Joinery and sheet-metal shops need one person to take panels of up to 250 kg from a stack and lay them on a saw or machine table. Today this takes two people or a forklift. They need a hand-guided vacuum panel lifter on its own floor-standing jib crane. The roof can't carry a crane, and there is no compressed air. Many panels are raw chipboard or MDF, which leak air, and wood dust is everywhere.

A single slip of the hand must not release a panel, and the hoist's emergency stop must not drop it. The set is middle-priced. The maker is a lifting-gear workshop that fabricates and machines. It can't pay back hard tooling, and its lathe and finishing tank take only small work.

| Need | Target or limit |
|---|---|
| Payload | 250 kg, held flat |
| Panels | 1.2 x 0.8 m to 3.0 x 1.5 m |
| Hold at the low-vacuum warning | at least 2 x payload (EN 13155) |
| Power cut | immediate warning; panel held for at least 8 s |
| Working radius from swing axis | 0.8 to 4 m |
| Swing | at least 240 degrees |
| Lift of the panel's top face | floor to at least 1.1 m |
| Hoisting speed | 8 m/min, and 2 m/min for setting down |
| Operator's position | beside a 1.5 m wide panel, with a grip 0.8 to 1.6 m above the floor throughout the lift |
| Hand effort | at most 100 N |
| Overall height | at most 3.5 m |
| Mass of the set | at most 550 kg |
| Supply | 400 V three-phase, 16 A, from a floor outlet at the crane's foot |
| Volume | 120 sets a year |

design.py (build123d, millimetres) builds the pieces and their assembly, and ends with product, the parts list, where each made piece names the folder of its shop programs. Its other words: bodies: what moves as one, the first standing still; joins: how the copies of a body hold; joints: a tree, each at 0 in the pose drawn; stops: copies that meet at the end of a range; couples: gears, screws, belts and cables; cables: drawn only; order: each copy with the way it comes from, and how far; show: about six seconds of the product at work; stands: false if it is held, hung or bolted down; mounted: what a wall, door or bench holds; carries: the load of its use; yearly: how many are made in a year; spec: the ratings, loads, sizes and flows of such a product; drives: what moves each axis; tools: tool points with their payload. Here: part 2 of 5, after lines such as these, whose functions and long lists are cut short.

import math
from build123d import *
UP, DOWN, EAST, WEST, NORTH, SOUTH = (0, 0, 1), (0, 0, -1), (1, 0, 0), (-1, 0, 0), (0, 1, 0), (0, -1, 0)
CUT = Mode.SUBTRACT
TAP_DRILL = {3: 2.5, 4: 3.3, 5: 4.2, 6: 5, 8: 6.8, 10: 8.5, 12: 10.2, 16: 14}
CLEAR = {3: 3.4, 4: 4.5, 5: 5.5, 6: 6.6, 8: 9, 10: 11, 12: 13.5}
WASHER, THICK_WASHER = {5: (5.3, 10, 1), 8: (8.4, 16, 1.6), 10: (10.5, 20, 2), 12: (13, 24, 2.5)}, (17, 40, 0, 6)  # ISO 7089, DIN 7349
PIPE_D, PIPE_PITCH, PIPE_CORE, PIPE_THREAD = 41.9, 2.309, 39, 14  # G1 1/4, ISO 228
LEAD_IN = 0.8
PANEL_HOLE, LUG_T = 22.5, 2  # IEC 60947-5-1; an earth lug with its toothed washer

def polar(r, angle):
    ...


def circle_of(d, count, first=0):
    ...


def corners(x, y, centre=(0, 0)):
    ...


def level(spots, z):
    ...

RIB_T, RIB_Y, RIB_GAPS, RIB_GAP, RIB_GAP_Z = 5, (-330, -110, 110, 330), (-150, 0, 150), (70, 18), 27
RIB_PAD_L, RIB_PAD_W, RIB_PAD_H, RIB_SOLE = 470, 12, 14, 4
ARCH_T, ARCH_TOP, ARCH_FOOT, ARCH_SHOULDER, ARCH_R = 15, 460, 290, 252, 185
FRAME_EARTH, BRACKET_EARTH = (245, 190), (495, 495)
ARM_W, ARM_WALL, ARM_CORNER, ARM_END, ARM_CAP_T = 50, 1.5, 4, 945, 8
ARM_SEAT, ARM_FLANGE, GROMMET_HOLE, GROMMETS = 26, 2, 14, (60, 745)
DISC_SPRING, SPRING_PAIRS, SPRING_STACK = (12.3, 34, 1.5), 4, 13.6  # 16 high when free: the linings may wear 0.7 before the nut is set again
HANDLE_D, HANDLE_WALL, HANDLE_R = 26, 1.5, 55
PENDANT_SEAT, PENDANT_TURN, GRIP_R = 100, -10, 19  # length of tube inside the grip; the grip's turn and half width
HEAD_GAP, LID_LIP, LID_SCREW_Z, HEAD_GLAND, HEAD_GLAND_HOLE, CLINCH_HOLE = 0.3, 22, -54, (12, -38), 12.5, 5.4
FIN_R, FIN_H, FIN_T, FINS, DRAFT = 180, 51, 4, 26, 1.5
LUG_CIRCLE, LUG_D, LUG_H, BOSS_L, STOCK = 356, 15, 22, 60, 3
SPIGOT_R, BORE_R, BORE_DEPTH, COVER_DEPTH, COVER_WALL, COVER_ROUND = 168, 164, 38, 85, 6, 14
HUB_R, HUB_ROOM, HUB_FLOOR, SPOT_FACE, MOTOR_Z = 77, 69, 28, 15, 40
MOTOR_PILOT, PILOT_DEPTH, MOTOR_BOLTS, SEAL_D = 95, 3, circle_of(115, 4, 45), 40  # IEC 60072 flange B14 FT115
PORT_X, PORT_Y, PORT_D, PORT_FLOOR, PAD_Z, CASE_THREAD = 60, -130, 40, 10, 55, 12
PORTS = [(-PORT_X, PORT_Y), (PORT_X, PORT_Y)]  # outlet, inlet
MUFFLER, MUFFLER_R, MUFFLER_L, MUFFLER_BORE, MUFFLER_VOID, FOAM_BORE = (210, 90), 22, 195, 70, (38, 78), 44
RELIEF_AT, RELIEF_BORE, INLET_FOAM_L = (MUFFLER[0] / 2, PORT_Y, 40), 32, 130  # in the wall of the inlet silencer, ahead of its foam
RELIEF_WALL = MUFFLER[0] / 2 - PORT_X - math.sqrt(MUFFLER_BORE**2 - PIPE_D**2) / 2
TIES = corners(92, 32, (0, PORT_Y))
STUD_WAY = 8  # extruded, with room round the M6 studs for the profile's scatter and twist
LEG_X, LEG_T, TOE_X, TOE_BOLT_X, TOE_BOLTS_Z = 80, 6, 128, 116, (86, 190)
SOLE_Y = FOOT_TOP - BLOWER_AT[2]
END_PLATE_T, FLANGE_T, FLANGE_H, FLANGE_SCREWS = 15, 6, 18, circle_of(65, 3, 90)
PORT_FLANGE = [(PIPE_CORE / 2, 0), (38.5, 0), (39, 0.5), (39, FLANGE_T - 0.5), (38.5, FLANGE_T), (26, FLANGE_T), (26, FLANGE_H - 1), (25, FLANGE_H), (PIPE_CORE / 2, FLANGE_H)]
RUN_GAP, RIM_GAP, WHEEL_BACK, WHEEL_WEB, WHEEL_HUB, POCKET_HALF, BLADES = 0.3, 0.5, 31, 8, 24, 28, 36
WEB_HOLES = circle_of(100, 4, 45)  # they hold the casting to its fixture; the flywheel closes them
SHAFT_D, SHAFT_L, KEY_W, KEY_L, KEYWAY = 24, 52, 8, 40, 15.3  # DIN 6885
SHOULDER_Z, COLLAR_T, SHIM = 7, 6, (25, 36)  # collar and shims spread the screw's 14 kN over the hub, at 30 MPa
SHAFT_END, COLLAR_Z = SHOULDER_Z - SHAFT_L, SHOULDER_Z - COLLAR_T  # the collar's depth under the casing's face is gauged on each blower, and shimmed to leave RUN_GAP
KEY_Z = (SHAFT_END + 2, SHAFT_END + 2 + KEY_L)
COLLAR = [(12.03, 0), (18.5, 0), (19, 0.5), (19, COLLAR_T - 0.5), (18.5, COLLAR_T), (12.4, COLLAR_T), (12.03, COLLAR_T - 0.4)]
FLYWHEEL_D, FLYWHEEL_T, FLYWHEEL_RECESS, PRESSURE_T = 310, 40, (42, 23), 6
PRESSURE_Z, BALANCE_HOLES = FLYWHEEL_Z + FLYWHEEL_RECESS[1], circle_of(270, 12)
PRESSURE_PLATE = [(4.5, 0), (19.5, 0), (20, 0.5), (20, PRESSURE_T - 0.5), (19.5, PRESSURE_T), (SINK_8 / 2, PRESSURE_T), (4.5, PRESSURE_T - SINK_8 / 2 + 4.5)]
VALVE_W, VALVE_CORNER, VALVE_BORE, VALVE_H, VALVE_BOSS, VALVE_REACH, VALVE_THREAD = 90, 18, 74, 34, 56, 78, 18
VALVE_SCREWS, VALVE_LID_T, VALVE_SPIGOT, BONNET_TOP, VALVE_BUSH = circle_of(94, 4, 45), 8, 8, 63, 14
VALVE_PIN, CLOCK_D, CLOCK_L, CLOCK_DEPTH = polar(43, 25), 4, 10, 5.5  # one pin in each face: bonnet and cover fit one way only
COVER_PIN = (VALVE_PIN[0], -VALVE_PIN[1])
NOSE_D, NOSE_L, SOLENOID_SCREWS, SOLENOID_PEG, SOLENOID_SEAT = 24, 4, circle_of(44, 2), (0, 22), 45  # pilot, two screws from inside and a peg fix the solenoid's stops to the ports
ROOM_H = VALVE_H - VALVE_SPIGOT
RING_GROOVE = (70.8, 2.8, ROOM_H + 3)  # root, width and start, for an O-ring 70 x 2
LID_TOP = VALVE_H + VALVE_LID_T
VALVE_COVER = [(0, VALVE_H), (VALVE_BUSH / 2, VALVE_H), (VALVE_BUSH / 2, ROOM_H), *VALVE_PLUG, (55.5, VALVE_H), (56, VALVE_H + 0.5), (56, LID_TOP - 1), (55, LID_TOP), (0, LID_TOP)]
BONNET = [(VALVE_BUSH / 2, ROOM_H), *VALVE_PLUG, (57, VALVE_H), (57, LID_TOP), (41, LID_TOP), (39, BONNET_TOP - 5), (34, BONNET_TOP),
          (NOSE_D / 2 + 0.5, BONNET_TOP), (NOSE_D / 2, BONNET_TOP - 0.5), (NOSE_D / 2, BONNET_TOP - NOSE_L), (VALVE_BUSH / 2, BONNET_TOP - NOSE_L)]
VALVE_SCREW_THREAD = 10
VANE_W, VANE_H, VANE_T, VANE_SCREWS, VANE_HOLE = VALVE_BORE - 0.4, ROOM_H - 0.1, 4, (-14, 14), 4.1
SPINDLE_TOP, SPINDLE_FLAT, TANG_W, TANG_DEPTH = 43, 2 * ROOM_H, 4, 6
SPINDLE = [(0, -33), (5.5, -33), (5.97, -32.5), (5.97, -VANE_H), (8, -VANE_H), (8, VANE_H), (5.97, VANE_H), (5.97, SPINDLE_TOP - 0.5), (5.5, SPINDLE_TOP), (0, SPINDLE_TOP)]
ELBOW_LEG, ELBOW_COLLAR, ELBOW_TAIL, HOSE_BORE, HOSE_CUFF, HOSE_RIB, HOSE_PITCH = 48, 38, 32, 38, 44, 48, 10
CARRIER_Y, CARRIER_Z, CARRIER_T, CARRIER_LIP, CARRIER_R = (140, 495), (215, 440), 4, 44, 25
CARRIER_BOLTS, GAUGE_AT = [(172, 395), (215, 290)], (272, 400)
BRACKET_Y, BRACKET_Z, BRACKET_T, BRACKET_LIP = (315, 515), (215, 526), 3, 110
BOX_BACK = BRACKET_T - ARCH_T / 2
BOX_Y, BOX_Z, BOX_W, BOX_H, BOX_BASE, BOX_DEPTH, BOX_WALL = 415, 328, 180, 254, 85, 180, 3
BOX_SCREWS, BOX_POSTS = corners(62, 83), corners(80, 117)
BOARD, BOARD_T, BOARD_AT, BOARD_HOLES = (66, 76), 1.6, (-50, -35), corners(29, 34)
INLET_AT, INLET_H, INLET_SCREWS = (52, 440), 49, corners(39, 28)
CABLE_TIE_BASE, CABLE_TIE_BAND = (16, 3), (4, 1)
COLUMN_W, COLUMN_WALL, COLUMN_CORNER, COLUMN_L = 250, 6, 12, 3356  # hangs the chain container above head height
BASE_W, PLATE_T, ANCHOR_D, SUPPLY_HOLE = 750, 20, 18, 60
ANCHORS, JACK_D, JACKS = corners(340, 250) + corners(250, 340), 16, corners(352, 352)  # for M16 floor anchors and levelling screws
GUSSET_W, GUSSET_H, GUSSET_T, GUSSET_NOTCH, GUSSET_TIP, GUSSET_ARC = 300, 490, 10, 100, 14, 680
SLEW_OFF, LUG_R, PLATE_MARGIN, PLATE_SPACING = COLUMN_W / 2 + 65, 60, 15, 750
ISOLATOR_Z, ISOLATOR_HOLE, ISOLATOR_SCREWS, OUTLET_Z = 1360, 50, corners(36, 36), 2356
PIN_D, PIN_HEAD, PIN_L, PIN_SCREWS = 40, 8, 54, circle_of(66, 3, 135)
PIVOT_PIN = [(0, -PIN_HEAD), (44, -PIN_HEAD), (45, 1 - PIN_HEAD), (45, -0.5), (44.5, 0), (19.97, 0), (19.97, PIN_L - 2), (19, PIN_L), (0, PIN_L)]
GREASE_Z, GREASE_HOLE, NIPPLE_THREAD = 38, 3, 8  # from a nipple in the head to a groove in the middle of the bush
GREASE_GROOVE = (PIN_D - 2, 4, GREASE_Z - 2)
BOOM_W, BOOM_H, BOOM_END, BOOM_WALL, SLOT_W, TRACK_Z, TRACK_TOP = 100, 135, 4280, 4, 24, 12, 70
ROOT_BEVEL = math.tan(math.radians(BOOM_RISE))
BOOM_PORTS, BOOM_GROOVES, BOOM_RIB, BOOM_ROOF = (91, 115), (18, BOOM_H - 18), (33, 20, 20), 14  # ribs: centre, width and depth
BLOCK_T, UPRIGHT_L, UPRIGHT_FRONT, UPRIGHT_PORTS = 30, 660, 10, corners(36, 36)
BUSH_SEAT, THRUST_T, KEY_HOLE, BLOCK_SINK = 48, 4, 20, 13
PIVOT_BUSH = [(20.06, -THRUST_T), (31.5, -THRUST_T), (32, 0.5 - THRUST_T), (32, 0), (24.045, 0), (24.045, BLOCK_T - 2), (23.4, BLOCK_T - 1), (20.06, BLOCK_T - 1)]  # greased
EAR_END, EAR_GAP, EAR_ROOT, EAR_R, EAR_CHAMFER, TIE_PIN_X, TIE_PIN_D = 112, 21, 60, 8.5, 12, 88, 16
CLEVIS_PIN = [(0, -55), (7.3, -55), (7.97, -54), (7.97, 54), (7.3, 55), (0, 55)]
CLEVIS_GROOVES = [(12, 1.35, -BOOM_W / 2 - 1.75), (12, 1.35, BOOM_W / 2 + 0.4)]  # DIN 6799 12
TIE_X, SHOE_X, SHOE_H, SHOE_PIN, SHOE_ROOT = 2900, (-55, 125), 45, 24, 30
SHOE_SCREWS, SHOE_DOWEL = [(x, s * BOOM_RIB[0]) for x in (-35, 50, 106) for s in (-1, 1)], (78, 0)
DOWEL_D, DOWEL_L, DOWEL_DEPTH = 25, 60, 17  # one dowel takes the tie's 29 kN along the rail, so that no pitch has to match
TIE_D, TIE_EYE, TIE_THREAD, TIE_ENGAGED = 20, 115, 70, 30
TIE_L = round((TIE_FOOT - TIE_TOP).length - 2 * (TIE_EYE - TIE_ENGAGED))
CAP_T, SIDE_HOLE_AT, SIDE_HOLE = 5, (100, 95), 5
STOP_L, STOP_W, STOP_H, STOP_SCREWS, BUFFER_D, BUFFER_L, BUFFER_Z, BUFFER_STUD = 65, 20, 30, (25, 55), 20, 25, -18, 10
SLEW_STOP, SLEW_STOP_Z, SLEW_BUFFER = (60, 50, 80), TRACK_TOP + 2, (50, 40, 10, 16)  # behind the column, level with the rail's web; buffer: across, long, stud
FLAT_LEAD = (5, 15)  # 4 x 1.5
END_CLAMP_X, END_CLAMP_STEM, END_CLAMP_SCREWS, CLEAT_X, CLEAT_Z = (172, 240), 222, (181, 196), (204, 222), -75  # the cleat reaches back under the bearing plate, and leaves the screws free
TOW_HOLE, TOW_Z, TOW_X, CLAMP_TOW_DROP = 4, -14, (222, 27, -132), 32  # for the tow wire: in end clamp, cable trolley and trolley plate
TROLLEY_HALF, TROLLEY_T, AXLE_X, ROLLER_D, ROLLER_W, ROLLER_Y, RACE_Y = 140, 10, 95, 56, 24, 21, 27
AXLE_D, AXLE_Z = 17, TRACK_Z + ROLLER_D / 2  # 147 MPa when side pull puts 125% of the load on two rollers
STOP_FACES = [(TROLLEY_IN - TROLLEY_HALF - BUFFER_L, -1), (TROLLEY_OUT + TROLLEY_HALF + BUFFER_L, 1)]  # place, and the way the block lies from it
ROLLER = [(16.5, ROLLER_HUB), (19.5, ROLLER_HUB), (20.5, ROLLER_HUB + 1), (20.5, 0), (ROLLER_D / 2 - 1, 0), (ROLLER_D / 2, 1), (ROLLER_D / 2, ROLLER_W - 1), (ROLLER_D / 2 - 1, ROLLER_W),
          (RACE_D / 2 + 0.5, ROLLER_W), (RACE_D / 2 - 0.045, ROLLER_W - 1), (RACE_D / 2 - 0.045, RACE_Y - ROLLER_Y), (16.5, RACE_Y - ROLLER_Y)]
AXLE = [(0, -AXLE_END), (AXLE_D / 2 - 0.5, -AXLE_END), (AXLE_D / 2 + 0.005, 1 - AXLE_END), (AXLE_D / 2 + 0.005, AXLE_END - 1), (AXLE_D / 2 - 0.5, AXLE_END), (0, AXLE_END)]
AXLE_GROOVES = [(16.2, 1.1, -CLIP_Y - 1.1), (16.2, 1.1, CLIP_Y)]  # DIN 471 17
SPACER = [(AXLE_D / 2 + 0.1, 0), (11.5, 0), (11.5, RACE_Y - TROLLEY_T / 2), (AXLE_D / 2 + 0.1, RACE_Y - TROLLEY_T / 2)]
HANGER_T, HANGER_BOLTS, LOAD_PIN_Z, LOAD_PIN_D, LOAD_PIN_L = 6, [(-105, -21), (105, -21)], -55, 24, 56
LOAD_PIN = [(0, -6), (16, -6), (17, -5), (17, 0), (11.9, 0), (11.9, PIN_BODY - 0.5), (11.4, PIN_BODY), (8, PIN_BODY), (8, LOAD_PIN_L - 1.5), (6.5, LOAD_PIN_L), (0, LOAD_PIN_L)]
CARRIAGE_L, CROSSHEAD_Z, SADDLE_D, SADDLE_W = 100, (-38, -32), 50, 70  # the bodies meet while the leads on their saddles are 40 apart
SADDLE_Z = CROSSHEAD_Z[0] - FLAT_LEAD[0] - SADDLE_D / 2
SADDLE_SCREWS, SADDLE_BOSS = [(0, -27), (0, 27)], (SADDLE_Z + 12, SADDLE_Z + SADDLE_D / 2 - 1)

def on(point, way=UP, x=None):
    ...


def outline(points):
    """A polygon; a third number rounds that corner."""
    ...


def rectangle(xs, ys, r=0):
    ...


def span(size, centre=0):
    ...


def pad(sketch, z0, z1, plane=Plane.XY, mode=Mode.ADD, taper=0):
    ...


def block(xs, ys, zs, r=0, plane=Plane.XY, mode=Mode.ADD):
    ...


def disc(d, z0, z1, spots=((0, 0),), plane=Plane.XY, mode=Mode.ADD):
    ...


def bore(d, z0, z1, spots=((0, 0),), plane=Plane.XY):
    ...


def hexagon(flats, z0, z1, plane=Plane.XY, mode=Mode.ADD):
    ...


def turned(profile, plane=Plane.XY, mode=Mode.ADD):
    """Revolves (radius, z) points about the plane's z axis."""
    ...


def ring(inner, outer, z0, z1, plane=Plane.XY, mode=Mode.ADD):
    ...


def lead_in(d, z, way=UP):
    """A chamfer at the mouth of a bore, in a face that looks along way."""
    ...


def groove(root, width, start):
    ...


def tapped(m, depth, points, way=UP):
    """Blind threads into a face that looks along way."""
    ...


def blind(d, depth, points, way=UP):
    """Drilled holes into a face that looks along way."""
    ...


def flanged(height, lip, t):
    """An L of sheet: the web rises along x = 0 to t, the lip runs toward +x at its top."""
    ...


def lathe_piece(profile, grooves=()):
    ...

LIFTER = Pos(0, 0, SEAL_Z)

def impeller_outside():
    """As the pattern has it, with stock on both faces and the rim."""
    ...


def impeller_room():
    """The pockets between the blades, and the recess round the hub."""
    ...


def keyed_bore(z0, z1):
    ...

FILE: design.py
def make_impeller():
    with BuildPart() as wheel:
        add(impeller_outside())
        add(impeller_room(), mode=CUT)
        bore(3 * BORE_R, -RUN_GAP, STOCK)
        bore(3 * BORE_R, -WHEEL_BACK - STOCK, -WHEEL_BACK)
        ring(2 * (BORE_R - RIM_GAP), 3 * BORE_R, -WHEEL_BACK, 0, mode=CUT)
        keyed_bore(-WHEEL_BACK, 0)
        bore(CLEAR[6], -WHEEL_BACK, 0, WEB_HOLES)
        lead_in(SHAFT_D, -RUN_GAP)
    return wheel.part


def make_flywheel():
    """Before the cover goes on, the whole rotor is run on the motor's bearings and balanced to G6.3 by set screws in the ring of holes."""
    with BuildPart() as wheel:
        disc(FLYWHEEL_D, 0, FLYWHEEL_T)
        bore(FLYWHEEL_RECESS[0], 0, FLYWHEEL_RECESS[1])
        keyed_bore(0, FLYWHEEL_T)
        bore(10, 0, FLYWHEEL_T, BALANCE_HOLES)
    return wheel.part


def make_impeller_collar():
    return lathe_piece(COLLAR)


def make_pressure_plate():
    return lathe_piece(PRESSURE_PLATE)


def silencer_section():
    with BuildSketch() as section:
        with Locations((0, PORT_Y)):
            RectangleRounded(*MUFFLER, MUFFLER_R)
        for s in (-1, 1):
            add(outline([(s * x, *rest) for x, *rest in ((LEG_X, PORT_Y), (LEG_X, SOLE_Y, 2), (TOE_X, SOLE_Y), (TOE_X, SOLE_Y + LEG_T, 2), (LEG_X + LEG_T, SOLE_Y + LEG_T, 3), (LEG_X + LEG_T, PORT_Y))][::s]))
        with Locations((0, PORT_Y)):
            RectangleRounded(*MUFFLER_VOID, 6, mode=CUT)
        with Locations(*PORTS):
            Circle(MUFFLER_BORE / 2, mode=CUT)
        with Locations(*TIES):
            Circle(STUD_WAY / 2, mode=CUT)
    return section.sketch


TOE_HOLES = [(s * TOE_BOLT_X, SOLE_Y + LEG_T, z - PAD_Z) for z in TOE_BOLTS_Z for s in (-1, 1)]


def make_silencer_housing():
    with BuildPart() as housing:
        pad(silencer_section(), 0, MUFFLER_L)
        for point in TOE_HOLES:
            bore(CLEAR[8], -LEG_T, 0, plane=on(point, NORTH))
        bore(PIPE_D, -RELIEF_WALL - 1, 0, plane=on(RELIEF_AT, EAST))
    return housing.part


FLANGE_TAPS = [(x + u, y + v) for x, y in PORTS for u, v in FLANGE_SCREWS]


def make_end_plate():
    with BuildPart() as plate:
        block(span(MUFFLER[0]), span(MUFFLER[1], PORT_Y), (0, END_PLATE_T), MUFFLER_R)
        bore(PORT_D, 0, END_PLATE_T, PORTS)
        bore(CLEAR[6], 0, END_PLATE_T, TIES)
        bore(5, 0, END_PLATE_T, FLANGE_TAPS)
    return plate.part


def make_port_flange():
    with BuildPart() as flange:
        turned(PORT_FLANGE)
        bore(PIPE_D, 0, FLANGE_H)
        bore(CLEAR[5], 0, FLANGE_T, FLANGE_SCREWS)
    return flange.part


# ---- Reversing valve
VALVE_WAYS = (EAST, NORTH, WEST, SOUTH)


def valve_outside(stock=0):
    with BuildPart() as body:
        for s in (-1, 1):
            pad(rectangle(span(VALVE_W + 2), span(VALVE_W + 2), VALVE_CORNER + 1), 0, s * (VALVE_H + stock), taper=DRAFT)
        for way in VALVE_WAYS:
            disc(VALVE_BOSS, 0, VALVE_REACH + stock, plane=on((0, 0, 0), way))
    return body.part


def make_valve_body():
    with BuildPart() as body:
        add(valve_outside())
        bore(VALVE_BORE, -VALVE_H, VALVE_H)
        lead_in(VALVE_BORE, VALVE_H)
        lead_in(VALVE_BORE, -VALVE_H, DOWN)
        for way in VALVE_WAYS:
            bore(PIPE_CORE, 0, VALVE_REACH, plane=on((0, 0, 0), way))
            bore(PIPE_D, VALVE_REACH - VALVE_THREAD, VALVE_REACH, plane=on((0, 0, 0), way))
        tapped(5, VALVE_SCREW_THREAD, level(VALVE_SCREWS, VALVE_H))
        tapped(5, VALVE_SCREW_THREAD, level(VALVE_SCREWS, -VALVE_H), DOWN)
        for s in (-1, 1):
            blind(CLOCK_D, CLOCK_DEPTH, [(*VALVE_PIN, s * VALVE_H)], (0, 0, s))
    return body.part


def make_valve_cover():
    with BuildPart() as cover:
        turned(VALVE_COVER)
        groove(*RING_GROOVE)
        bore(CLEAR[5], VALVE_H, LID_TOP, VALVE_SCREWS)
        blind(CLOCK_D + 0.2, CLOCK_DEPTH - 0.5, [(*COVER_PIN, VALVE_H)], DOWN)
    return cover.part


def bonnet_outline():
    return rectangle(span(VALVE_W), span(VALVE_W), VALVE_CORNER)


def make_valve_bonnet():
    with BuildPart() as bonnet:
        turned(BONNET)
        pad(bonnet_outline(), 0, BONNET_TOP, mode=Mode.INTERSECT)
        groove(*RING_GROOVE)
        bore(CLEAR[5], ROOM_H, BONNET_TOP, SOLENOID_SCREWS)
        bore(10, ROOM_H, SOLENOID_SEAT, SOLENOID_SCREWS)
        blind(CLOCK_D + 0.2, CLOCK_DEPTH - 0.5, [(*VALVE_PIN, VALVE_H)], DOWN)
        blind(CLOCK_D + 0.2, CLOCK_DEPTH - 0.5, [(*SOLENOID_PEG, BONNET_TOP)])
        bore(CLEAR[5], VALVE_H, LID_TOP, VALVE_SCREWS)
    return bonnet.part


def make_valve_spindle():
    with BuildPart() as spindle:
        turned(SPINDLE)
        block((-10, 10), (-VANE_T / 2, 10), span(SPINDLE_FLAT), mode=CUT)
        block(span(TANG_W), (-10, 10), (SPINDLE_TOP - TANG_DEPTH, SPINDLE_TOP), mode=CUT)
        bore(4, 0, 10, [(0, z) for z in VANE_SCREWS], Plane.XZ)
    return spindle.part


def make_valve_vane():
    with BuildPart() as vane:
        block(span(VANE_W), span(2 * VANE_H - 0.1), (0, VANE_T))
        bore(VANE_HOLE, 0, VANE_T, [(0, z) for z in VANE_SCREWS])
    return vane.part


# ---- Carrier and bracket of the control box
BOX_FIXINGS = [(BOX_Y + u, BOX_Z + v) for u, v in BOX_SCREWS]
INLET_FIXINGS = [(INLET_AT[0] + u, INLET_AT[1] + v) for u, v in INLET_SCREWS]


def make_box_carrier():
    with BuildPart() as carrier:
        pad(flanged(CARRIER_Z[1] - CARRIER_Z[0], CARRIER_LIP, CARRIER_T), *CARRIER_Y, on((-ARCH_T / 2, 0, CARRIER_Z[0]), NORTH, WEST))
        fillet(carrier.edges().filter_by(Axis.Z).group_by(Axis.X)[0].sort_by(Axis.Y)[-1], CARRIER_R)
        web = (-ARCH_T / 2 - CARRIER_T, -ARCH_T / 2)
        bore(CLEAR[8], *web, CARRIER_BOLTS, Plane.YZ)
        bore(CLEAR[12], *web, [GAUGE_AT], Plane.YZ)
        bore(CLEAR[5], *web, BOX_FIXINGS, Plane.YZ)
    return carrier.part


def make_inlet_bracket():
    with BuildPart() as bracket:
        pad(flanged(BRACKET_Z[1] - BRACKET_Z[0], BRACKET_LIP, BRACKET_T), -BRACKET_Y[1], -BRACKET_Y[0], on((-ARCH_T / 2, 0, BRACKET_Z[0]), SOUTH, EAST))
        bore(CLEAR[5], -ARCH_T / 2, BOX_BACK, BOX_FIXINGS, Plane.YZ)
        bore(CLEAR[6], -ARCH_T / 2, BOX_BACK, [BRACKET_EARTH], Plane.YZ)
        bore(CLEAR[4], BRACKET_Z[1] - BRACKET_T, BRACKET_Z[1], INLET_FIXINGS)
    return bracket.part


def make_warning_board():
    with BuildPart() as board:
        block(span(BOARD[0]), span(BOARD[1]), (0, BOARD_T))
        bore(3.2, 0, BOARD_T, BOARD_HOLES)
    return board.part


# ---- Column
def make_base_plate():
    with BuildPart() as base:
        block(span(BASE_W), span(BASE_W), (0, PLATE_T), 10)
        bore(ANCHOR_D, 0, PLATE_T, ANCHORS)
        bore(JACK_D, 0, PLATE_T, JACKS)
        bore(SUPPLY_HOLE, 0, PLATE_T)
    return base.part


ISOLATOR_TAPS = [(u, ISOLATOR_Z + v) for u, v in ISOLATOR_SCREWS]


def make_column():
    with BuildPart() as column:
        with BuildSketch(Plane.XY.offset(PLATE_T)):
            RectangleRounded(COLUMN_W, COLUMN_W, COLUMN_CORNER)
            RectangleRounded(COLUMN_W - 2 * COLUMN_WALL, COLUMN_W - 2 * COLUMN_WALL, COLUMN_CORNER - COLUMN_WALL, mode=CUT)
        extrude(amount=COLUMN_L)
        bore(ISOLATOR_HOLE, 0, COLUMN_W, [(0, ISOLATOR_Z)], Plane.YZ)
        bore(4, 0, COLUMN_W, ISOLATOR_TAPS, Plane.YZ)
        bore(20, 0, COLUMN_W, [(0, OUTLET_Z)], Plane.YZ)
        bore(6, -COLUMN_W, 0, [(0, ISOLATOR_Z)], Plane.YZ)  # for the earth screw, which a driver reaches through the isolator's hole
    return column.part


def make_gusset():
    with BuildPart() as gusset:
        with BuildSketch():
            with BuildLine():
                Polyline((GUSSET_TIP, GUSSET_H), (0, GUSSET_H), (0, 0), (GUSSET_W, 0), (GUSSET_W, GUSSET_TIP))
                RadiusArc((GUSSET_W, GUSSET_TIP), (GUSSET_TIP, GUSSET_H), GUSSET_ARC)
            make_face()
            Circle(GUSSET_NOTCH, mode=CUT)
        extrude(amount=GUSSET_T)
    return gusset.part


PIN_TAPS = [(SLEW_OFF + u, v - SLEW_OFF) for u, v in PIN_SCREWS]


def bearing_plate():
    """Reaches over one corner of the column, so that the boom clears both faces."""
    w, out = COLUMN_W / 2 + PLATE_MARGIN, SLEW_OFF * math.sqrt(2)
    half = math.atan2(w * math.sqrt(2), out) - math.asin(LUG_R / math.hypot(w * math.sqrt(2), out))
    apex = SLEW_OFF + LUG_R / math.sin(half) / math.sqrt(2)
    pad(outline([(w, w, PLATE_MARGIN), (-w, w, PLATE_MARGIN), (-w, -w, PLATE_MARGIN), (apex, -apex, LUG_R)]), 0, PLATE_T)
    bore(PIN_D, 0, PLATE_T, [(SLEW_OFF, -SLEW_OFF)])
    bore(8, 0, PLATE_T, PIN_TAPS)


def make_upper_bearing_plate():
    with BuildPart() as plate:
        bearing_plate()
    return plate.part


def make_lower_bearing_plate():
    with BuildPart() as plate:
        bearing_plate()
        block(span(COLUMN_W + 0.2), span(COLUMN_W + 0.2), (0, PLATE_T), COLUMN_CORNER, mode=CUT)  # the shop opens it to suit the tube as delivered
    return plate.part


def make_slew_stop():
    """Carries a buffer that the rail meets 15 before the column."""
    with BuildPart() as stop:
        block(span(SLEW_STOP[0]), span(SLEW_STOP[1]), (-SLEW_STOP[2], 0))
        tapped(SLEW_BUFFER[2], SLEW_BUFFER[3] + 3, [(0, 0, 0)])
    return stop.part


def make_pivot_pin():
    with BuildPart() as pin:
        turned(PIVOT_PIN)
        groove(*GREASE_GROOVE)
        bore(CLEAR[8], -PIN_HEAD, 0, PIN_SCREWS)
        blind(TAP_DRILL[6], PIN_HEAD + GREASE_Z + 2, [(0, 0, -PIN_HEAD)], DOWN)
        bore(6, -PIN_HEAD, NIPPLE_THREAD - PIN_HEAD)
        bore(GREASE_HOLE, 0, PIN_D, [(0, GREASE_Z)], Plane.YZ)
    return pin.part


def make_pivot_bush():
    return lathe_piece(PIVOT_BUSH)


# ---- Boom
def rail_section():
    """A track below, open by a slot; two closed cells above, with screw ports between them."""
    w, inner = BOOM_W / 2, BOOM_W / 2 - BOOM_WALL
    rib_in, rib_z = BOOM_RIB[0] - BOOM_RIB[1] / 2, BOOM_H - BOOM_RIB[2]
    with BuildSketch() as section:
        add(rectangle((-w, w), (0, BOOM_H), 4))
        add(rectangle((-inner, inner), (TRACK_Z, TRACK_TOP), 0.8), mode=CUT)
        add(rectangle(span(SLOT_W), (0, TRACK_Z)), mode=CUT)
        for s in (-1, 1):
            cell = [(10, TRACK_TOP + 5, 2), (inner, TRACK_TOP + 5, 2), (inner, rib_z, 2), (rib_in, rib_z, 2), (rib_in, BOOM_H - BOOM_ROOF, 2), (10, BOOM_H - BOOM_ROOF, 2)]
            add(outline([(s * y, z, r) for y, z, r in cell][::s]), mode=CUT)
            with Locations(*[(s * w, z) for z in BOOM_GROOVES]):
                Circle(1.5, mode=CUT)
        with Locations(*[(0, z) for z in BOOM_PORTS]):
            Circle(TAP_DRILL[12] / 2, mode=CUT)
    return section.sketch


SHOE_TAPS, SHOE_SEAT = [(TIE_X + x, y, BOOM_H) for x, y in SHOE_SCREWS], (TIE_X + SHOE_DOWEL[0], SHOE_DOWEL[1], BOOM_H)
STOP_TAPS = [(x + s * reach, 0, TRACK_TOP) for x, s in STOP_FACES for reach in STOP_SCREWS] + [(x, 0, TRACK_TOP) for x in END_CLAMP_SCREWS]
ROOT_PORTS = [(BOOM_W / 2 + z * ROOT_BEVEL, 0, z) for z in BOOM_PORTS]
PORT_THREAD, STOP_WEB = 34, BOOM_PORTS[0] - TAP_DRILL[12] / 4 - TRACK_TOP


def make_boom_rail():
    ports = [(0, z) for z in BOOM_PORTS]
    with BuildPart() as rail:
        pad(rail_section(), BOOM_W / 2, BOOM_END, Plane.YZ)
        pad(outline([(BOOM_W / 2, 0), (BOOM_W / 2 + BOOM_H * ROOT_BEVEL, BOOM_H), (0, BOOM_H), (0, 0)]), *span(BOOM_W), Plane.XZ, CUT)
        for x, y, z in ROOT_PORTS:
            bore(12, BOOM_W / 2, x + PORT_THREAD, [(y, z)], Plane.YZ)
        bore(12, BOOM_END - PORT_THREAD, BOOM_END, ports, Plane.YZ)
        bore(10, BOOM_H - BOOM_RIB[2], BOOM_H, [p[:2] for p in SHOE_TAPS])
        blind(DOWEL_D, DOWEL_DEPTH, [SHOE_SEAT])
        bore(8, TRACK_TOP, BOOM_PORTS[0], [p[:2] for p in STOP_TAPS])
        for s in (-1, 1):
            bore(SIDE_HOLE, *span(BOOM_WALL, s * (BOOM_W - BOOM_WALL) / 2), [SIDE_HOLE_AT], Plane.XZ)
    return rail.part


def upright_section():
    w, inner = BOOM_W / 2, BOOM_W / 2 - BOOM_WALL
    with BuildSketch() as section:
        add(rectangle((-w, w), (-w, w), 4))
        add(rectangle((-inner, w - UPRIGHT_FRONT), (-inner, inner)), mode=CUT)
        for x, y in UPRIGHT_PORTS:
            add(rectangle(span(24, x), span(24, y), 5))
        with Locations(*UPRIGHT_PORTS):
            Circle(TAP_DRILL[12] / 2, mode=CUT)
    return section.sketch


def make_upright():
    ports = [(0, z) for z in BOOM_PORTS]
    with BuildPart() as upright:
        pad(upright_section(), BLOCK_T, BLOCK_T + UPRIGHT_L)
        bore(12, BLOCK_T, BLOCK_T + PORT_THREAD, UPRIGHT_PORTS)
        bore(12, BLOCK_T + UPRIGHT_L - PORT_THREAD, BLOCK_T + UPRIGHT_L, UPRIGHT_PORTS)
        bore(CLEAR[12], 0, BOOM_W, ports, Plane.YZ)
        bore(KEY_HOLE, -BOOM_W, 0, ports, Plane.YZ)  # for the rail's screws and their key
    return upright.part


def block_holes():
    bore(BUSH_SEAT, 0, BLOCK_T)
    lead_in(BUSH_SEAT, BLOCK_T)
    bore(CLEAR[12], 0, BLOCK_T, UPRIGHT_PORTS)
    bore(KEY_HOLE, BLOCK_T - BLOCK_SINK, BLOCK_T, UPRIGHT_PORTS)


def make_lower_pivot_block():
    with BuildPart() as pivot:
        block(span(BOOM_W), span(BOOM_W), (0, BLOCK_T))
        block_holes()
    return pivot.part


def make_upper_pivot_block():
    w = BOOM_W / 2
    with BuildPart() as pivot:
        block((-w, EAR_END), (-w, w), (0, BLOCK_T))
        chamfer(pivot.edges().filter_by(Axis.Z).group_by(Axis.X)[-1], EAR_CHAMFER)
        block((EAR_ROOT, 2 * EAR_END), span(EAR_GAP), (0, BLOCK_T), EAR_R, mode=CUT)
        block_holes()
        bore(TIE_PIN_D, -w, w, [(TIE_PIN_X, BLOCK_T / 2)], Plane.XZ)
    return pivot.part


def make_clevis_pin():
    return lathe_piece(CLEVIS_PIN, CLEVIS_GROOVES)


def make_tie_rod():
    # Both threads are right-hand, and the boom is levelled by half turns of an eye
    with BuildPart() as rod:
        disc(TIE_D, 0, TIE_L)
    return rod.part


def make_tie_shoe():
    """A fork like the upper pivot block's, dowelled and screwed to the rail."""
    with BuildPart() as shoe:
        block(SHOE_X, span(BOOM_W), (0, SHOE_H))
        block((2 * SHOE_X[0], SHOE_ROOT), span(EAR_GAP), (0, SHOE_H), EAR_R, mode=CUT)
        bore(CLEAR[10], 0, SHOE_H, SHOE_SCREWS)
        bore(DOWEL_D, 0, SHOE_H, [SHOE_DOWEL])
        bore(TIE_PIN_D, *span(BOOM_W), [(0, SHOE_PIN)], Plane.XZ)
    return shoe.part


def make_rail_cap():
    with BuildPart() as cap:
        block(span(BOOM_W), (0, BOOM_H), (0, CAP_T), 4)
        bore(CLEAR[12], 0, CAP_T, [(0, z) for z in BOOM_PORTS])
    return cap.part


def make_stop_block():
    """Screwed under the track's roof, above the cable trolleys' way; the buffer stands on its face."""
    with BuildPart() as stop:
        block((0, STOP_L), span(STOP_W), (-STOP_H, 0))
        bore(CLEAR[8], -STOP_H, 0, [(x, 0) for x in STOP_SCREWS])
        tapped(6, BUFFER_STUD + 2, [(0, 0, BUFFER_Z)], WEST)
    return stop.part


# ---- Trolley
AXLE_HOLES = [(-AXLE_X, AXLE_Z), (AXLE_X, AXLE_Z)]


def make_trolley_plate():
    half = [(42, -12, 10), (62, -38, 10), (TROLLEY_HALF, -38, 16), (TROLLEY_HALF, TRACK_TOP - 8, 4)]
    with BuildPart() as plate:
        pad(outline(half + [(-x, y, r) for x, y, r in half[::-1]]), 0, TROLLEY_T)
        bore(AXLE_D, 0, TROLLEY_T, AXLE_HOLES)
        bore(CLEAR[10], 0, TROLLEY_T, HANGER_BOLTS)
        bore(TOW_HOLE, 0, TROLLEY_T, [(TOW_X[2], TOW_Z)])
    return plate.part


def make_hanger():
    half = [(26, LOAD_PIN_Z - 28, 22), (56, -38, 25), (125, -38, 16), (125, -4, 16)]
    with BuildPart() as hanger:
        pad(outline(half + [(-x, y, r) for x, y, r in half[::-1]]), 0, HANGER_T)
        bore(LOAD_PIN_D + 0.1, 0, HANGER_T, [(0, LOAD_PIN_Z)])
        bore(CLEAR[10], 0, HANGER_T, HANGER_BOLTS)
    return hanger.part


def make_axle():
    return lathe_piece(AXLE, AXLE_GROOVES)


def make_axle_spacer():
    return lathe_piece(SPACER)


def make_roller():
    return lathe_piece(ROLLER)


def make_load_pin():
    return lathe_piece(LOAD_PIN)

# ---- Standard parts
def socket_screw(m, length):
    """ISO 4762"""
    head = {3: 5.5, 4: 7, 5: 8.5, 6: 10, 8: 13, 10: 16, 12: 18}[m] / 2
    with BuildPart() as screw:
        turned([(0, -length), (m / 2 - 0.4, -length), (m / 2, 0.4 - length), (m / 2, 0), (head, 0), (head, 0.9 * m), (head - 0.1 * m, m), (0, m)])
        hexagon(0.8 * m, 0.45 * m, m, mode=CUT)
    return screw.part


def sunk_screw(m, length, head):
    """ISO 10642"""
    with BuildPart() as screw:
        turned([(0, -length), (m / 2, -length), (m / 2, (m - head) / 2), (head / 2, 0), (0, 0)])
        hexagon(0.6 * m, -0.4 * m, 0, mode=CUT)
    return screw.part


FLATS = {4: 7, 5: 8, 6: 10, 8: 13, 10: 16, 12: 18, 16: 24, 20: 30}


def hex_bolt(m, length):
    """ISO 4017 and 4014"""
    with BuildPart() as bolt:
        hexagon(FLATS[m], 0, {8: 5.3, 10: 6.4, 12: 7.5}[m])
        disc(m, -length, 0)
    return bolt.part


def nut(m, height, flats=None, collar=0):
    with BuildPart() as body:
        hexagon(flats or FLATS[m], 0, height)
        if collar:
            disc(0.94 * FLATS[m], height, height + collar)
        bore(m, 0, height + collar)
    return body.part


def screw_head(d, plane):
    """The slotted pan head of a screw that belongs to a bought unit."""
    turned([(0, 0), (d / 2, 0), (d / 2, 0.35 * d, 0.2 * d), (0, 0.35 * d)], plane)
    block(span(d), span(0.15 * d), (0.2 * d, 0.35 * d), plane=plane, mode=CUT)


def stud(m, length):
    return lathe_piece([(0, -length), (m / 2 - 0.6, -length), (m / 2, 0.6 - length), (m / 2, 0), (0, 0)])


def dowel(d, length):
    return lathe_piece([(0, 0), (d / 2 - 0.5, 0), (d / 2, 1), (d / 2, length - 1), (d / 2 - 0.5, length), (0, length)])


def tube(inner, outer, z0, z1):
    with BuildPart() as piece:
        ring(inner, outer, z0, z1)
    return piece.part


def washer(m):
    return tube(*WASHER[m][:2], 0, WASHER[m][2])


def set_screw(m, length):
    with BuildPart() as screw:
        turned([(0, -length), (m / 2 - 0.6, -length), (m / 2, 0.6 - length), (m / 2, 0), (0, 0)])
        hexagon(m / 2, -m / 2, 0, mode=CUT)
    return screw.part


def e_clip(root, outer, t):
    with BuildPart() as clip:
        ring(root, outer, 0, t)
        block((0, outer), span(0.85 * root), (0, t), mode=CUT)
    return clip.part


def circlip():
    """DIN 471 17 x 1; it is spread with pliers and goes on over the shaft's end."""
    with BuildPart() as clip:
        disc(20, 0, 1, [(-0.4, 0)])
        disc(4.2, 0, 1, [(9.6, -2.7), (9.6, 2.7)])
        bore(AXLE_GROOVES[0][0], 0, 1)
        block((0, AXLE_D), span(1.4), (0, 1), mode=CUT)
        bore(1.7, 0, 1, [(9.8, -2.8), (9.8, 2.8)])
    return clip.part


def spring_pin():
    with BuildPart() as pin:
        turned([(1.2, 0), (CLOCK_D / 2 - 0.3, 0), (CLOCK_D / 2, 0.7), (CLOCK_D / 2, CLOCK_L - 0.7), (CLOCK_D / 2 - 0.3, CLOCK_L), (1.2, CLOCK_L)])
        block((0, CLOCK_D), span(0.4), (0, CLOCK_L), mode=CUT)
    return pin.part


def disc_springs():
    """Nested pairs, face to face and back to back, that bear on their inner edges."""
    inner, outer, pair, step = DISC_SPRING[0] / 2, DISC_SPRING[1] / 2, 2 * DISC_SPRING[2], SPRING_STACK / SPRING_PAIRS
    cone = step - pair
    with BuildPart() as stack:
        for k in range(1, SPRING_PAIRS, 2):
            half = [(inner, pair - step), (inner, -step), (inner + 2, -step), (outer, cone - step)]
            turned([(outer - 2, 0), *half, *[(r, -z) for r, z in half[::-1]]], Plane.XY.offset(k * step))
    return stack.part


def grease_nipple():
    with BuildPart() as nipple:
        hexagon(7, 0, 3)
        turned([(1, -5.5), (3, -5.5), (3, 3), (2.3, 4), (2.3, 5.5), (3.25, 7), (2.2, 10), (1, 10)])
    return nipple.part


def rib_pad():
    with BuildPart() as strip:
        block(span(RIB_PAD_W), (0, RIB_PAD_H), span(RIB_PAD_L), 1.5, Plane.YZ)
        block(span(RIB_T), (RIB_SOLE, RIB_PAD_H), span(RIB_PAD_L), 0, Plane.YZ, CUT)
    return strip.part


def o_ring(inner, cord):
    with BuildPart() as seal:
        Torus((inner + cord) / 2, cord / 2)
    return seal.part


def gland(m, way):
    with BuildPart() as body:
        hexagon(m + 3, 0, 3.5)
        turned([(0, -8), (m / 2, -8), (m / 2, 5.5), (m * 0.66, 5.5), (m * 0.66, m + 3), (m * 0.48, m + 9), (0, m + 9)])
        bore(way, -8, m + 9)
    return body.part


def flat_gland():
    """Its seal has a slot for the flat lead."""
    with BuildPart() as body:
        add(gland(20, FLAT_LEAD[0]))
        flat_slot(-8, 29)
    return body.part


def flat_slot(z0, z1, spot=(0, 0), plane=Plane.XY):
    block(span(FLAT_LEAD[1] + 0.2, spot[0]), span(FLAT_LEAD[0] + 0.2, spot[1]), (z0, z1), 2, plane, CUT)


def cable_tie(*leads):
    """On its adhesive base, drawn tight round leads that run along x, one above the other."""
    (base, foot), (width, t) = CABLE_TIE_BASE, CABLE_TIE_BAND
    wide, top = max(leads), foot + t + sum(leads)
    with BuildPart() as tie:
        block(span(wide + 2 * t), (foot, top + t), span(width), 2 * t, Plane.YZ)
        block(span(wide), (foot + t, top), span(width), t, Plane.YZ, CUT)
        block(span(base), span(base), (0, foot), 2)
        block(span(width + 2), span(5), (top + t, top + t + 4))
    return tie.part


def grommet():
    r = GROMMET_HOLE / 2
    return lathe_piece([(4, -2), (r + 2, -2), (r + 2, 0), (r, 0), (r, ARM_WALL), (r + 1, ARM_WALL), (r, ARM_WALL + 2), (4, ARM_WALL + 2)])


def push_button(rim, cap):
    """The cap lies below the rim, so that only a fingertip works it."""
    return lathe_piece([(0, -30), (9.5, -30), (9.5, -12), (11, -12), (11, 0), (15, 0), (15, rim - 1), (14, rim), (12.5, rim), (12, cap - 2), (11.5, cap - 0.5), (0, cap)])


def tube_plug():
    r, rib = HANDLE_D / 2, HANDLE_D / 2 - HANDLE_WALL + 0.05
    ribs = [p for z in (-12, -8, -4) for p in ((rib - 1.5, z), (rib, z + 1), (rib, z + 2), (rib - 1.5, z + 2))]
    return lathe_piece([(0, -12), *ribs, (rib - 1.5, 0), (r, 0), (r, 4, 3), (0, 5)])


def buffer(d, length, m, stud_l):
    return lathe_piece([(0, -stud_l), (m / 2, -stud_l), (m / 2, 0), (d / 2, 0), (d / 2, length, d / 10), (0, length)])


def clinch_nut():
    return lathe_piece([(2, -0.9), (CLINCH_HOLE / 2, -0.9), (CLINCH_HOLE / 2, 0), (3.95, 0), (3.95, 2), (2, 2)])


def earth_lug():
    with BuildPart() as lug:
        disc(12, 0, LUG_T)
        block(span(5), (-10, 0), (0, LUG_T))
        block(span(5), (-20, -9), (0, 5))
        bore(6.4, 0, LUG_T)
    return lug.part


def rod_eye():
    with BuildPart() as eye:
        pad(outline([(-18, -18, 17.9), (18, -18, 17.9), (18, 20), (12, TIE_EYE - 40), (-12, TIE_EYE - 40), (-18, 20)]), -10, 10, Plane.YZ)
        turned([(0, TIE_EYE - 48), (9, TIE_EYE - 48), (15, TIE_EYE - 38), (15, TIE_EYE), (0, TIE_EYE)])
        bore(TIE_D, TIE_EYE - 38, TIE_EYE)
        bore(TIE_PIN_D + 0.1, -10, 10, plane=Plane.YZ)
    return eye.part


def cable_trolley():
    """Runs on the track's flanges; a crosshead with slotted ears carries the saddle, and the lead is clamped between them."""
    half, (low, high), wheels = CARRIAGE_L / 2, CROSSHEAD_Z, [(s * 34, TRACK_Z + 8) for s in (-1, 1)]
    with BuildPart() as carriage:
        pad(outline([(-half, TRACK_Z + 14, 4), (-half, -8, 4), (-14, high), (14, high), (half, -8, 4), (half, TRACK_Z + 14, 4)]), *span(SLOT_W - 1.5), Plane.XZ)
        for s in (-1, 1):
            disc(16, s * 13, s * 22, wheels, Plane.XZ)
            pad(outline([(-36, -9), (-12, high + 4), (12, high + 4), (36, -9)]), s * 4, s * SLOT_W, Plane.XZ, CUT)
        disc(6, -13, 13, wheels, Plane.XZ)
        block((-half, half), (-16, 16), (-6, -1), 4)
        pad(outline([(-8, -42, 4), (8, -42, 4), (14, -18), (14, 18), (8, 42, 4), (-8, 42, 4), (-14, 18), (-14, -18)]), low, high)
        for x, y in SADDLE_SCREWS:
            block(span(5), span(14, y + math.copysign(4, y)), (low, high), 2, mode=CUT)
        bore(TOW_HOLE, *span(SLOT_W), [(s * TOW_X[1], TOW_Z) for s in (-1, 1)], Plane.XZ)
    return carriage.part


def end_clamp():
    """The festoon's fixed point: screwed under the track's roof, it grips the lead and anchors the tow wire."""
    (near, far), (back, front), knee, foot = END_CLAMP_X, CLEAT_X, CROSSHEAD_Z[1], TRACK_TOP - STOP_H
    with BuildPart() as clamp:
        pad(outline([(near, TRACK_TOP), (near, foot), (END_CLAMP_STEM, foot, 3), (END_CLAMP_STEM, knee, 3), (back, CLEAT_Z + 10), (front, CLEAT_Z + 10), (far, knee, 3), (far, TRACK_TOP)]), *span(STOP_W), Plane.XZ)
        block(span(FLAT_LEAD[1] + 12), span(20, CLEAT_Z), CLEAT_X, 3, Plane.YZ)
        bore(CLEAR[8], foot, TRACK_TOP, [(x, 0) for x in END_CLAMP_SCREWS])
        flat_slot(*CLEAT_X, (0, CLEAT_Z), Plane.YZ)
        bore(TOW_HOLE, *span(STOP_W), [(TOW_X[0], TOW_Z - CLAMP_TOW_DROP)], Plane.XZ)
    return clamp.part


def cable_saddle():
    """A half shell, with a boss and a rib for each screw."""
    r = SADDLE_D / 2
    with BuildPart() as saddle:
        for x, y in SADDLE_SCREWS:
            disc(SADDLE_D - 2, *span(2), plane=on((x, y, SADDLE_Z), SOUTH))
        block((-r, r), span(SADDLE_W), (SADDLE_Z - r, SADDLE_BOSS[0]), mode=CUT)
        ring(SADDLE_D - 5, SADDLE_D, *span(SADDLE_W), on((0, 0, SADDLE_Z), SOUTH))
        block((-r, r), span(SADDLE_W), (SADDLE_Z - r, SADDLE_Z), mode=CUT)
        disc(11, *SADDLE_BOSS, SADDLE_SCREWS)
        bore(5, SADDLE_Z, SADDLE_Z + r, SADDLE_SCREWS)
    return saddle.part


def saddle_screw():
    """With its knurled nut."""
    with BuildPart() as screw:
        disc(5, SADDLE_Z - 20, CROSSHEAD_Z[1])
        screw_head(9, Plane.XY.offset(CROSSHEAD_Z[1]))
        disc(16, SADDLE_BOSS[0] - 9, SADDLE_BOSS[0])
        bore(2.5, SADDLE_BOSS[0] - 9, SADDLE_BOSS[0], circle_of(17, 10))
    return screw.part


# ---- Pipework
def elbow():
    """G1 1/4 male down -z, hose tail along +x."""
    bend = 28
    with BuildPart() as fitting:
        with BuildSketch(Plane.XY.offset(-bend)):
            Circle(24)
            Circle(16, mode=CUT)
        revolve(axis=Axis((bend, 0, -bend), NORTH), revolution_arc=90)
        turned([(16, -bend), (24, -bend), (24, 10 - ELBOW_LEG), (26, 10 - ELBOW_LEG), (26, 2 - ELBOW_LEG), (PIPE_D / 2, 2 - ELBOW_LEG), (PIPE_D / 2, -ELBOW_LEG - PIPE_THREAD), (16, -ELBOW_LEG - PIPE_THREAD)])
        end = ELBOW_COLLAR + ELBOW_TAIL
        turned([(16, bend), (24, bend), (25, ELBOW_COLLAR), (HOSE_BORE / 2, ELBOW_COLLAR), (HOSE_BORE / 2, end - 3), (HOSE_BORE / 2 - 1, end), (16, end)], Plane.YZ)
    return fitting.part


def hose(start, bow, end):
    """A corrugated hose with plain cuffs, from the tail of one elbow to that of another."""
    tails = [[(LIFTER.inverse() * e * Pos(x, 0, 0)).position for x in (ELBOW_COLLAR, ELBOW_COLLAR + ELBOW_TAIL + 4)] for e in (start, end)]
    ways = [(tails[0][1] - tails[0][0]).normalized(), (tails[1][0] - tails[1][1]).normalized()]
    path = Edge.make_bezier(tails[0][1], tails[0][1] + ways[0] * bow[0], tails[1][1] - ways[1] * bow[1], tails[1][1])
    steps = 2 * round(path.length / HOSE_PITCH)
    stations = [(tails[0][0], ways[0], HOSE_CUFF), *((path @ (k / steps), path % (k / steps), HOSE_RIB if k % 2 else HOSE_CUFF) for k in range(steps + 1)), (tails[1][0], ways[1], HOSE_CUFF)]
    across = (tails[1][0] - tails[0][0]).cross(ways[0])
    planes = [(on(p, way, across - way * across.dot(way)), d) for p, way, d in stations]
    outside = [Wire.make_circle(d / 2, plane) for plane, d in planes]
    inside = [Wire.make_circle(HOSE_BORE / 2, plane) for plane, d in [planes[0], *planes[1::2], planes[-1]]]
    skins = [face for rings in (outside, inside) for face in Shell.make_loft(rings, ruled=True).faces()]
    return Solid(Shell(skins + [Face(outside[k], [inside[k]]) for k in (0, -1)]))


def hose_clip():
    with BuildPart() as clip:
        ring(HOSE_CUFF, HOSE_CUFF + 1.6, 0, 9)
        block((HOSE_CUFF / 2 + 0.2, HOSE_CUFF / 2 + 8), (-8, 8), (0, 9))
        disc(7, 0, 16, [(HOSE_CUFF / 2 + 4.5, 4.5)], Plane.XZ)
    return clip.part


def vent_base():
    return lathe_piece([(17, -PIPE_THREAD), (PIPE_D / 2, -PIPE_THREAD), (PIPE_D / 2, 0), (38, 4), (38, 12), (35, 12), (35, 7), (17, 3)])


def vent_cap():
    with BuildPart() as cap:
        turned([(33, 12), (37, 12), (37, 22, 5), (0, 29), (0, 25), (33, 19)])
        for k in range(-3, 4):
            reach = math.sqrt(32**2 - (abs(k) * 8.5 + 2) ** 2)
            block(span(4, k * 8.5), (-reach, reach), (13, 30), mode=CUT)
    return cap.part


def vent_filter():
    return lathe_piece([(0, 7), (35, 7), (35, 12), (0, 12)])


def relief_valve():
    with BuildPart() as valve:
        hexagon(50, 2, 14)
        turned([(0, -PIPE_THREAD), (PIPE_D / 2, -PIPE_THREAD), (PIPE_D / 2, 14), (24, 14), (24, 66, 3), (0, 66)])
        bore(RELIEF_BORE, -PIPE_THREAD, 46)
        bore(RELIEF_BORE + 6, 52, 66)
    return valve.part


def relief_filter():
    return lathe_piece([(24, 22), (33, 22), (33, 84, 4), (0, 84), (0, 82.5), (31.5, 82.5), (31.5, 26), (24, 26)])


def dust_filter():
    with BuildPart() as strainer:
        turned([(17, 8), (PIPE_D / 2, 8), (PIPE_D / 2, 0), (40, 0), (40, -26), (0, -26), (0, -24), (38, -24), (38, -2), (17, -2)])
        for angle in range(0, 180, 15):
            block((-45, 45), span(4), (-21, -5), plane=Plane.XY.rotated((0, 0, angle)), mode=CUT)
    return strainer.part


def hose_nipple():
    with BuildPart() as nipple:
        hexagon(8, 0, 4)
        disc(5, -4, 14)
        bore(2.5, -4, 14)
    return nipple.part


def gauge_case():
    with BuildPart() as case:
        hexagon(17, 0, 12)
        turned([(2, -14), (6.55, -14), (6.55, 12), (31.5, 12, 4), (31.5, 38), (33, 38), (33, 46, 1), (30, 46), (30, 40), (2, 40)])
    return case.part


def gauge_dial():
    with BuildPart() as dial:
        disc(60, 40, 42)
        for angle in range(-45, 226, 27):
            block((21, 27), span(1), (41.6, 42), plane=Plane.XY.rotated((0, 0, angle)), mode=CUT)
        pad(outline([(7, 1.5), (-24, 0.3), (-24, -0.3), (7, -1.5)]), 42, 43.5, Plane.XY.rotated((0, 0, 45)))
    return dial.part


def gauge_tee():
    with BuildPart() as tee:
        hexagon(19, -22 - CARRIER_T, -CARRIER_T)
        disc(5, 0, 22, [(-4, -20), (4, -20)], Plane.XZ)
        bore(13.1, -16, 0)
        bore(11, -23, 0)
        bore(2.5, 0, 22, [(-4, -20), (4, -20)], Plane.XZ)
    return tee.part


def solenoid_body():
    with BuildPart() as body:
        turned([(4.05, 0.5 - NOSE_L), (NOSE_D / 2 - 0.03, 0.5 - NOSE_L), (NOSE_D / 2 - 0.03, 0), (32, 0), (32, 58, 3), (4.05, 58), (4.05, 50), (15.3, 50), (15.3, 8), (4.05, 8)])
        groove(63, 1, 40)
        for point in level(circle_of(46, 2), 58):
            screw_head(7, on(point))
        disc(CLOCK_D, -3, 0, [SOLENOID_PEG])
        tapped(5, 10, level(SOLENOID_SCREWS, 0), DOWN)
    return body.part


def solenoid_armature():
    with BuildPart() as armature:
        low = SPINDLE_TOP - TANG_DEPTH + 0.5 - BONNET_TOP
        turned([(0, low + TANG_DEPTH), (4, low + TANG_DEPTH), (4, 8.1), (15, 8.1), (15, 49.9), (4, 49.9), (4, 58.5), (13, 58.5), (13, 66, 2), (0, 66)])
        block(span(TANG_W - 0.1), (-3.4, 3.4), (low, low + TANG_DEPTH))
        chamfer(armature.faces().sort_by(Axis.Z)[0].edges(), LEAD_IN)
    return armature.part


def solenoid_plug():
    """EN 175301-803 form A"""
    with BuildPart() as plug:
        block((-14, 14), (-64, -32), (24, 54), 3)
        block((-15, 15), (-38, -32), (23, 55), 2)
        screw_head(6, on((0, -64, 39), SOUTH))
        disc(16, 16, 24, [(0, -50)])
        hexagon(17, 6, 16, on((0, -50, 0)))
    return plug.part


# ---- Blower motor, 1.5 kW, in the blower's coordinates
def motor_frame():
    with BuildPart() as frame:
        turned([(15, MOTOR_Z - PILOT_DEPTH), (MOTOR_PILOT / 2 - 0.02, MOTOR_Z - PILOT_DEPTH), (MOTOR_PILOT / 2 - 0.02, MOTOR_Z), (72, MOTOR_Z), (72, 54), (67, 56), (67, 180), (62, 180), (62, 58), (31, 58), (31, 42), (15, 42)])
        with BuildSketch() as fins, PolarLocations(72, 36):
            Rectangle(12, 3)
        pad(fins.sketch, 60, 176)
        block((66, 77), span(22), (60, 176), plane=Plane.XY.rotated((0, 0, 130)))  # pad for the rating plate
        side = Plane.XY.rotated((0, 0, 20))
        block((64, 108), (-36, 36), (72, 146), 6, side)
        block((100, 111), (-39, 39), (69, 149), 4, side)
        for y, z in corners(31, 32, (0, 109)):
            screw_head(7, on(side.from_local_coords((111, y, z)), side.x_dir))
        disc(22, 36, 54, [(88, 109)], Plane.XZ.rotated((0, 0, 20)))
        bore(8, MOTOR_Z, 55, MOTOR_BOLTS)
    return frame.part


def motor_stator():
    return lathe_piece([(36, 82), (40, 82), (40, 62, 6), (57, 62, 6), (57, 82), (62, 82), (62, 154), (57, 154), (57, 174, 6), (40, 174, 6), (40, 154), (36, 154)])


def motor_rotor():
    with BuildPart() as rotor:
        turned([(0, SHAFT_END), (SHAFT_D / 2 - 1, SHAFT_END), (SHAFT_D / 2 - 0.01, SHAFT_END + 1), (SHAFT_D / 2 - 0.01, SHOULDER_Z), (14, SHOULDER_Z), (14, 42), (15, 42), (15, 58), (18, 58), (18, 76), (35.6, 76),
                (35.6, 160), (13, 160), (13, 180), (10, 180), (10, 222), (0, 222)])
        block((8, 13), span(KEY_W), KEY_Z, mode=CUT)
        bore(8, SHAFT_END, SHAFT_END + 20)
    return rotor.part


def shaft_key():
    with BuildPart() as key:
        block((8, 15), span(KEY_W), KEY_Z)
    return key.part


def motor_shield():
    return lathe_piece([(11, 194), (23.5, 194), (23.5, 180), (30, 180), (34, 188), (58, 188), (58, 180), (67, 180), (67, 193, 5), (11, 198)])


def motor_fan():
    with BuildPart() as fan:
        turned([(10, 201), (66, 201), (66, 203), (16, 205), (16, 222), (10, 222)])
        with BuildSketch() as blades, PolarLocations(40, 9):
            Rectangle(50, 2)
        pad(blades.sketch, 202, 222)
    return fan.part


def motor_cowl():
    with BuildPart() as cowl:
        turned([(78.1, 150), (79.6, 150), (79.6, 218, 25), (64, 240, 10), (0, 240), (0, 238.5), (63.2, 238.5, 9), (78.1, 217.5, 24)])
        grille = [(10 * i, 10 * j) for i in range(-5, 6) for j in range(-5, 6) if math.hypot(i, j) < 5.4 and max(abs(i), abs(j)) > 1]
        with BuildSketch() as holes, Locations(*grille):
            Rectangle(7, 7)
        pad(holes.sketch, 230, 241, mode=CUT)
        bore(5, 230, 241)
        for angle in (75, 195, 315):
            screw_head(8, on((*polar(79.4, angle), 158), (*polar(1, angle), 0)))
    return cowl.part


# ---- Pendant: z along the grip, x toward the operator
def pendant_housing():
    with BuildPart() as housing:
        block((-GRIP_R, GRIP_R), (-16.5, 16.5), (0, 128), 14)
        for z in range(3, 120, 5):
            block((-GRIP_R - 1.5, 4), (-17.5, 17.5), (z, z + 3), 11)
        block((-30, 30), (124, 172), (-52, 40), 22, Plane.YZ)
        fillet(housing.faces().sort_by(Axis.X)[0].edges(), 9)
        block((-26, 24), (-24, 24), (165, 222), 18)
        disc(30, 20, 31, [(0, 198)], Plane.YZ)
        block((-26, 26), (128, 168), (30, 40), 18, Plane.YZ, CUT)
        block((-22, 22), (132, 164), (-42, 26), 12, Plane.YZ, CUT)
        bore(36, 150, 222)
        bore(HANDLE_D + 0.2, 0, PENDANT_SEAT)
        bore(6, 0, 25, [(0, 16)], Plane.YZ)
        for s in (-1, 1):  # the seam of the two shells
            block(span(0.8), span(1.2, s * 24), (172, 222), mode=CUT)
            pad(rectangle(span(62), (123, 173), 23) - rectangle(span(58.8), (124.6, 171.4), 21.4) - rectangle((-s * 40, s * 24)[::s], (120, 180)), *span(0.8), Plane.YZ, CUT)
    return housing.part


def pendant_rocker():
    with BuildPart() as rocker:
        block((-23, 23), (131, 165), (30, 38), 16, Plane.YZ)
        block((-2, 2), (128, 168), (34, 38), 0, Plane.YZ, CUT)
    return rocker.part


def pendant_contacts():
    with BuildPart() as contacts:
        block((-12, 26), (-10, 10), (132, 156), 2)
    return contacts.part


def pendant_stop():
    with BuildPart() as button:
        turned([(0, 31), (10, 31), (10, 36), (15, 37), (15, 47, 4), (0, 49)], on((0, 0, 198), EAST))
    return button.part
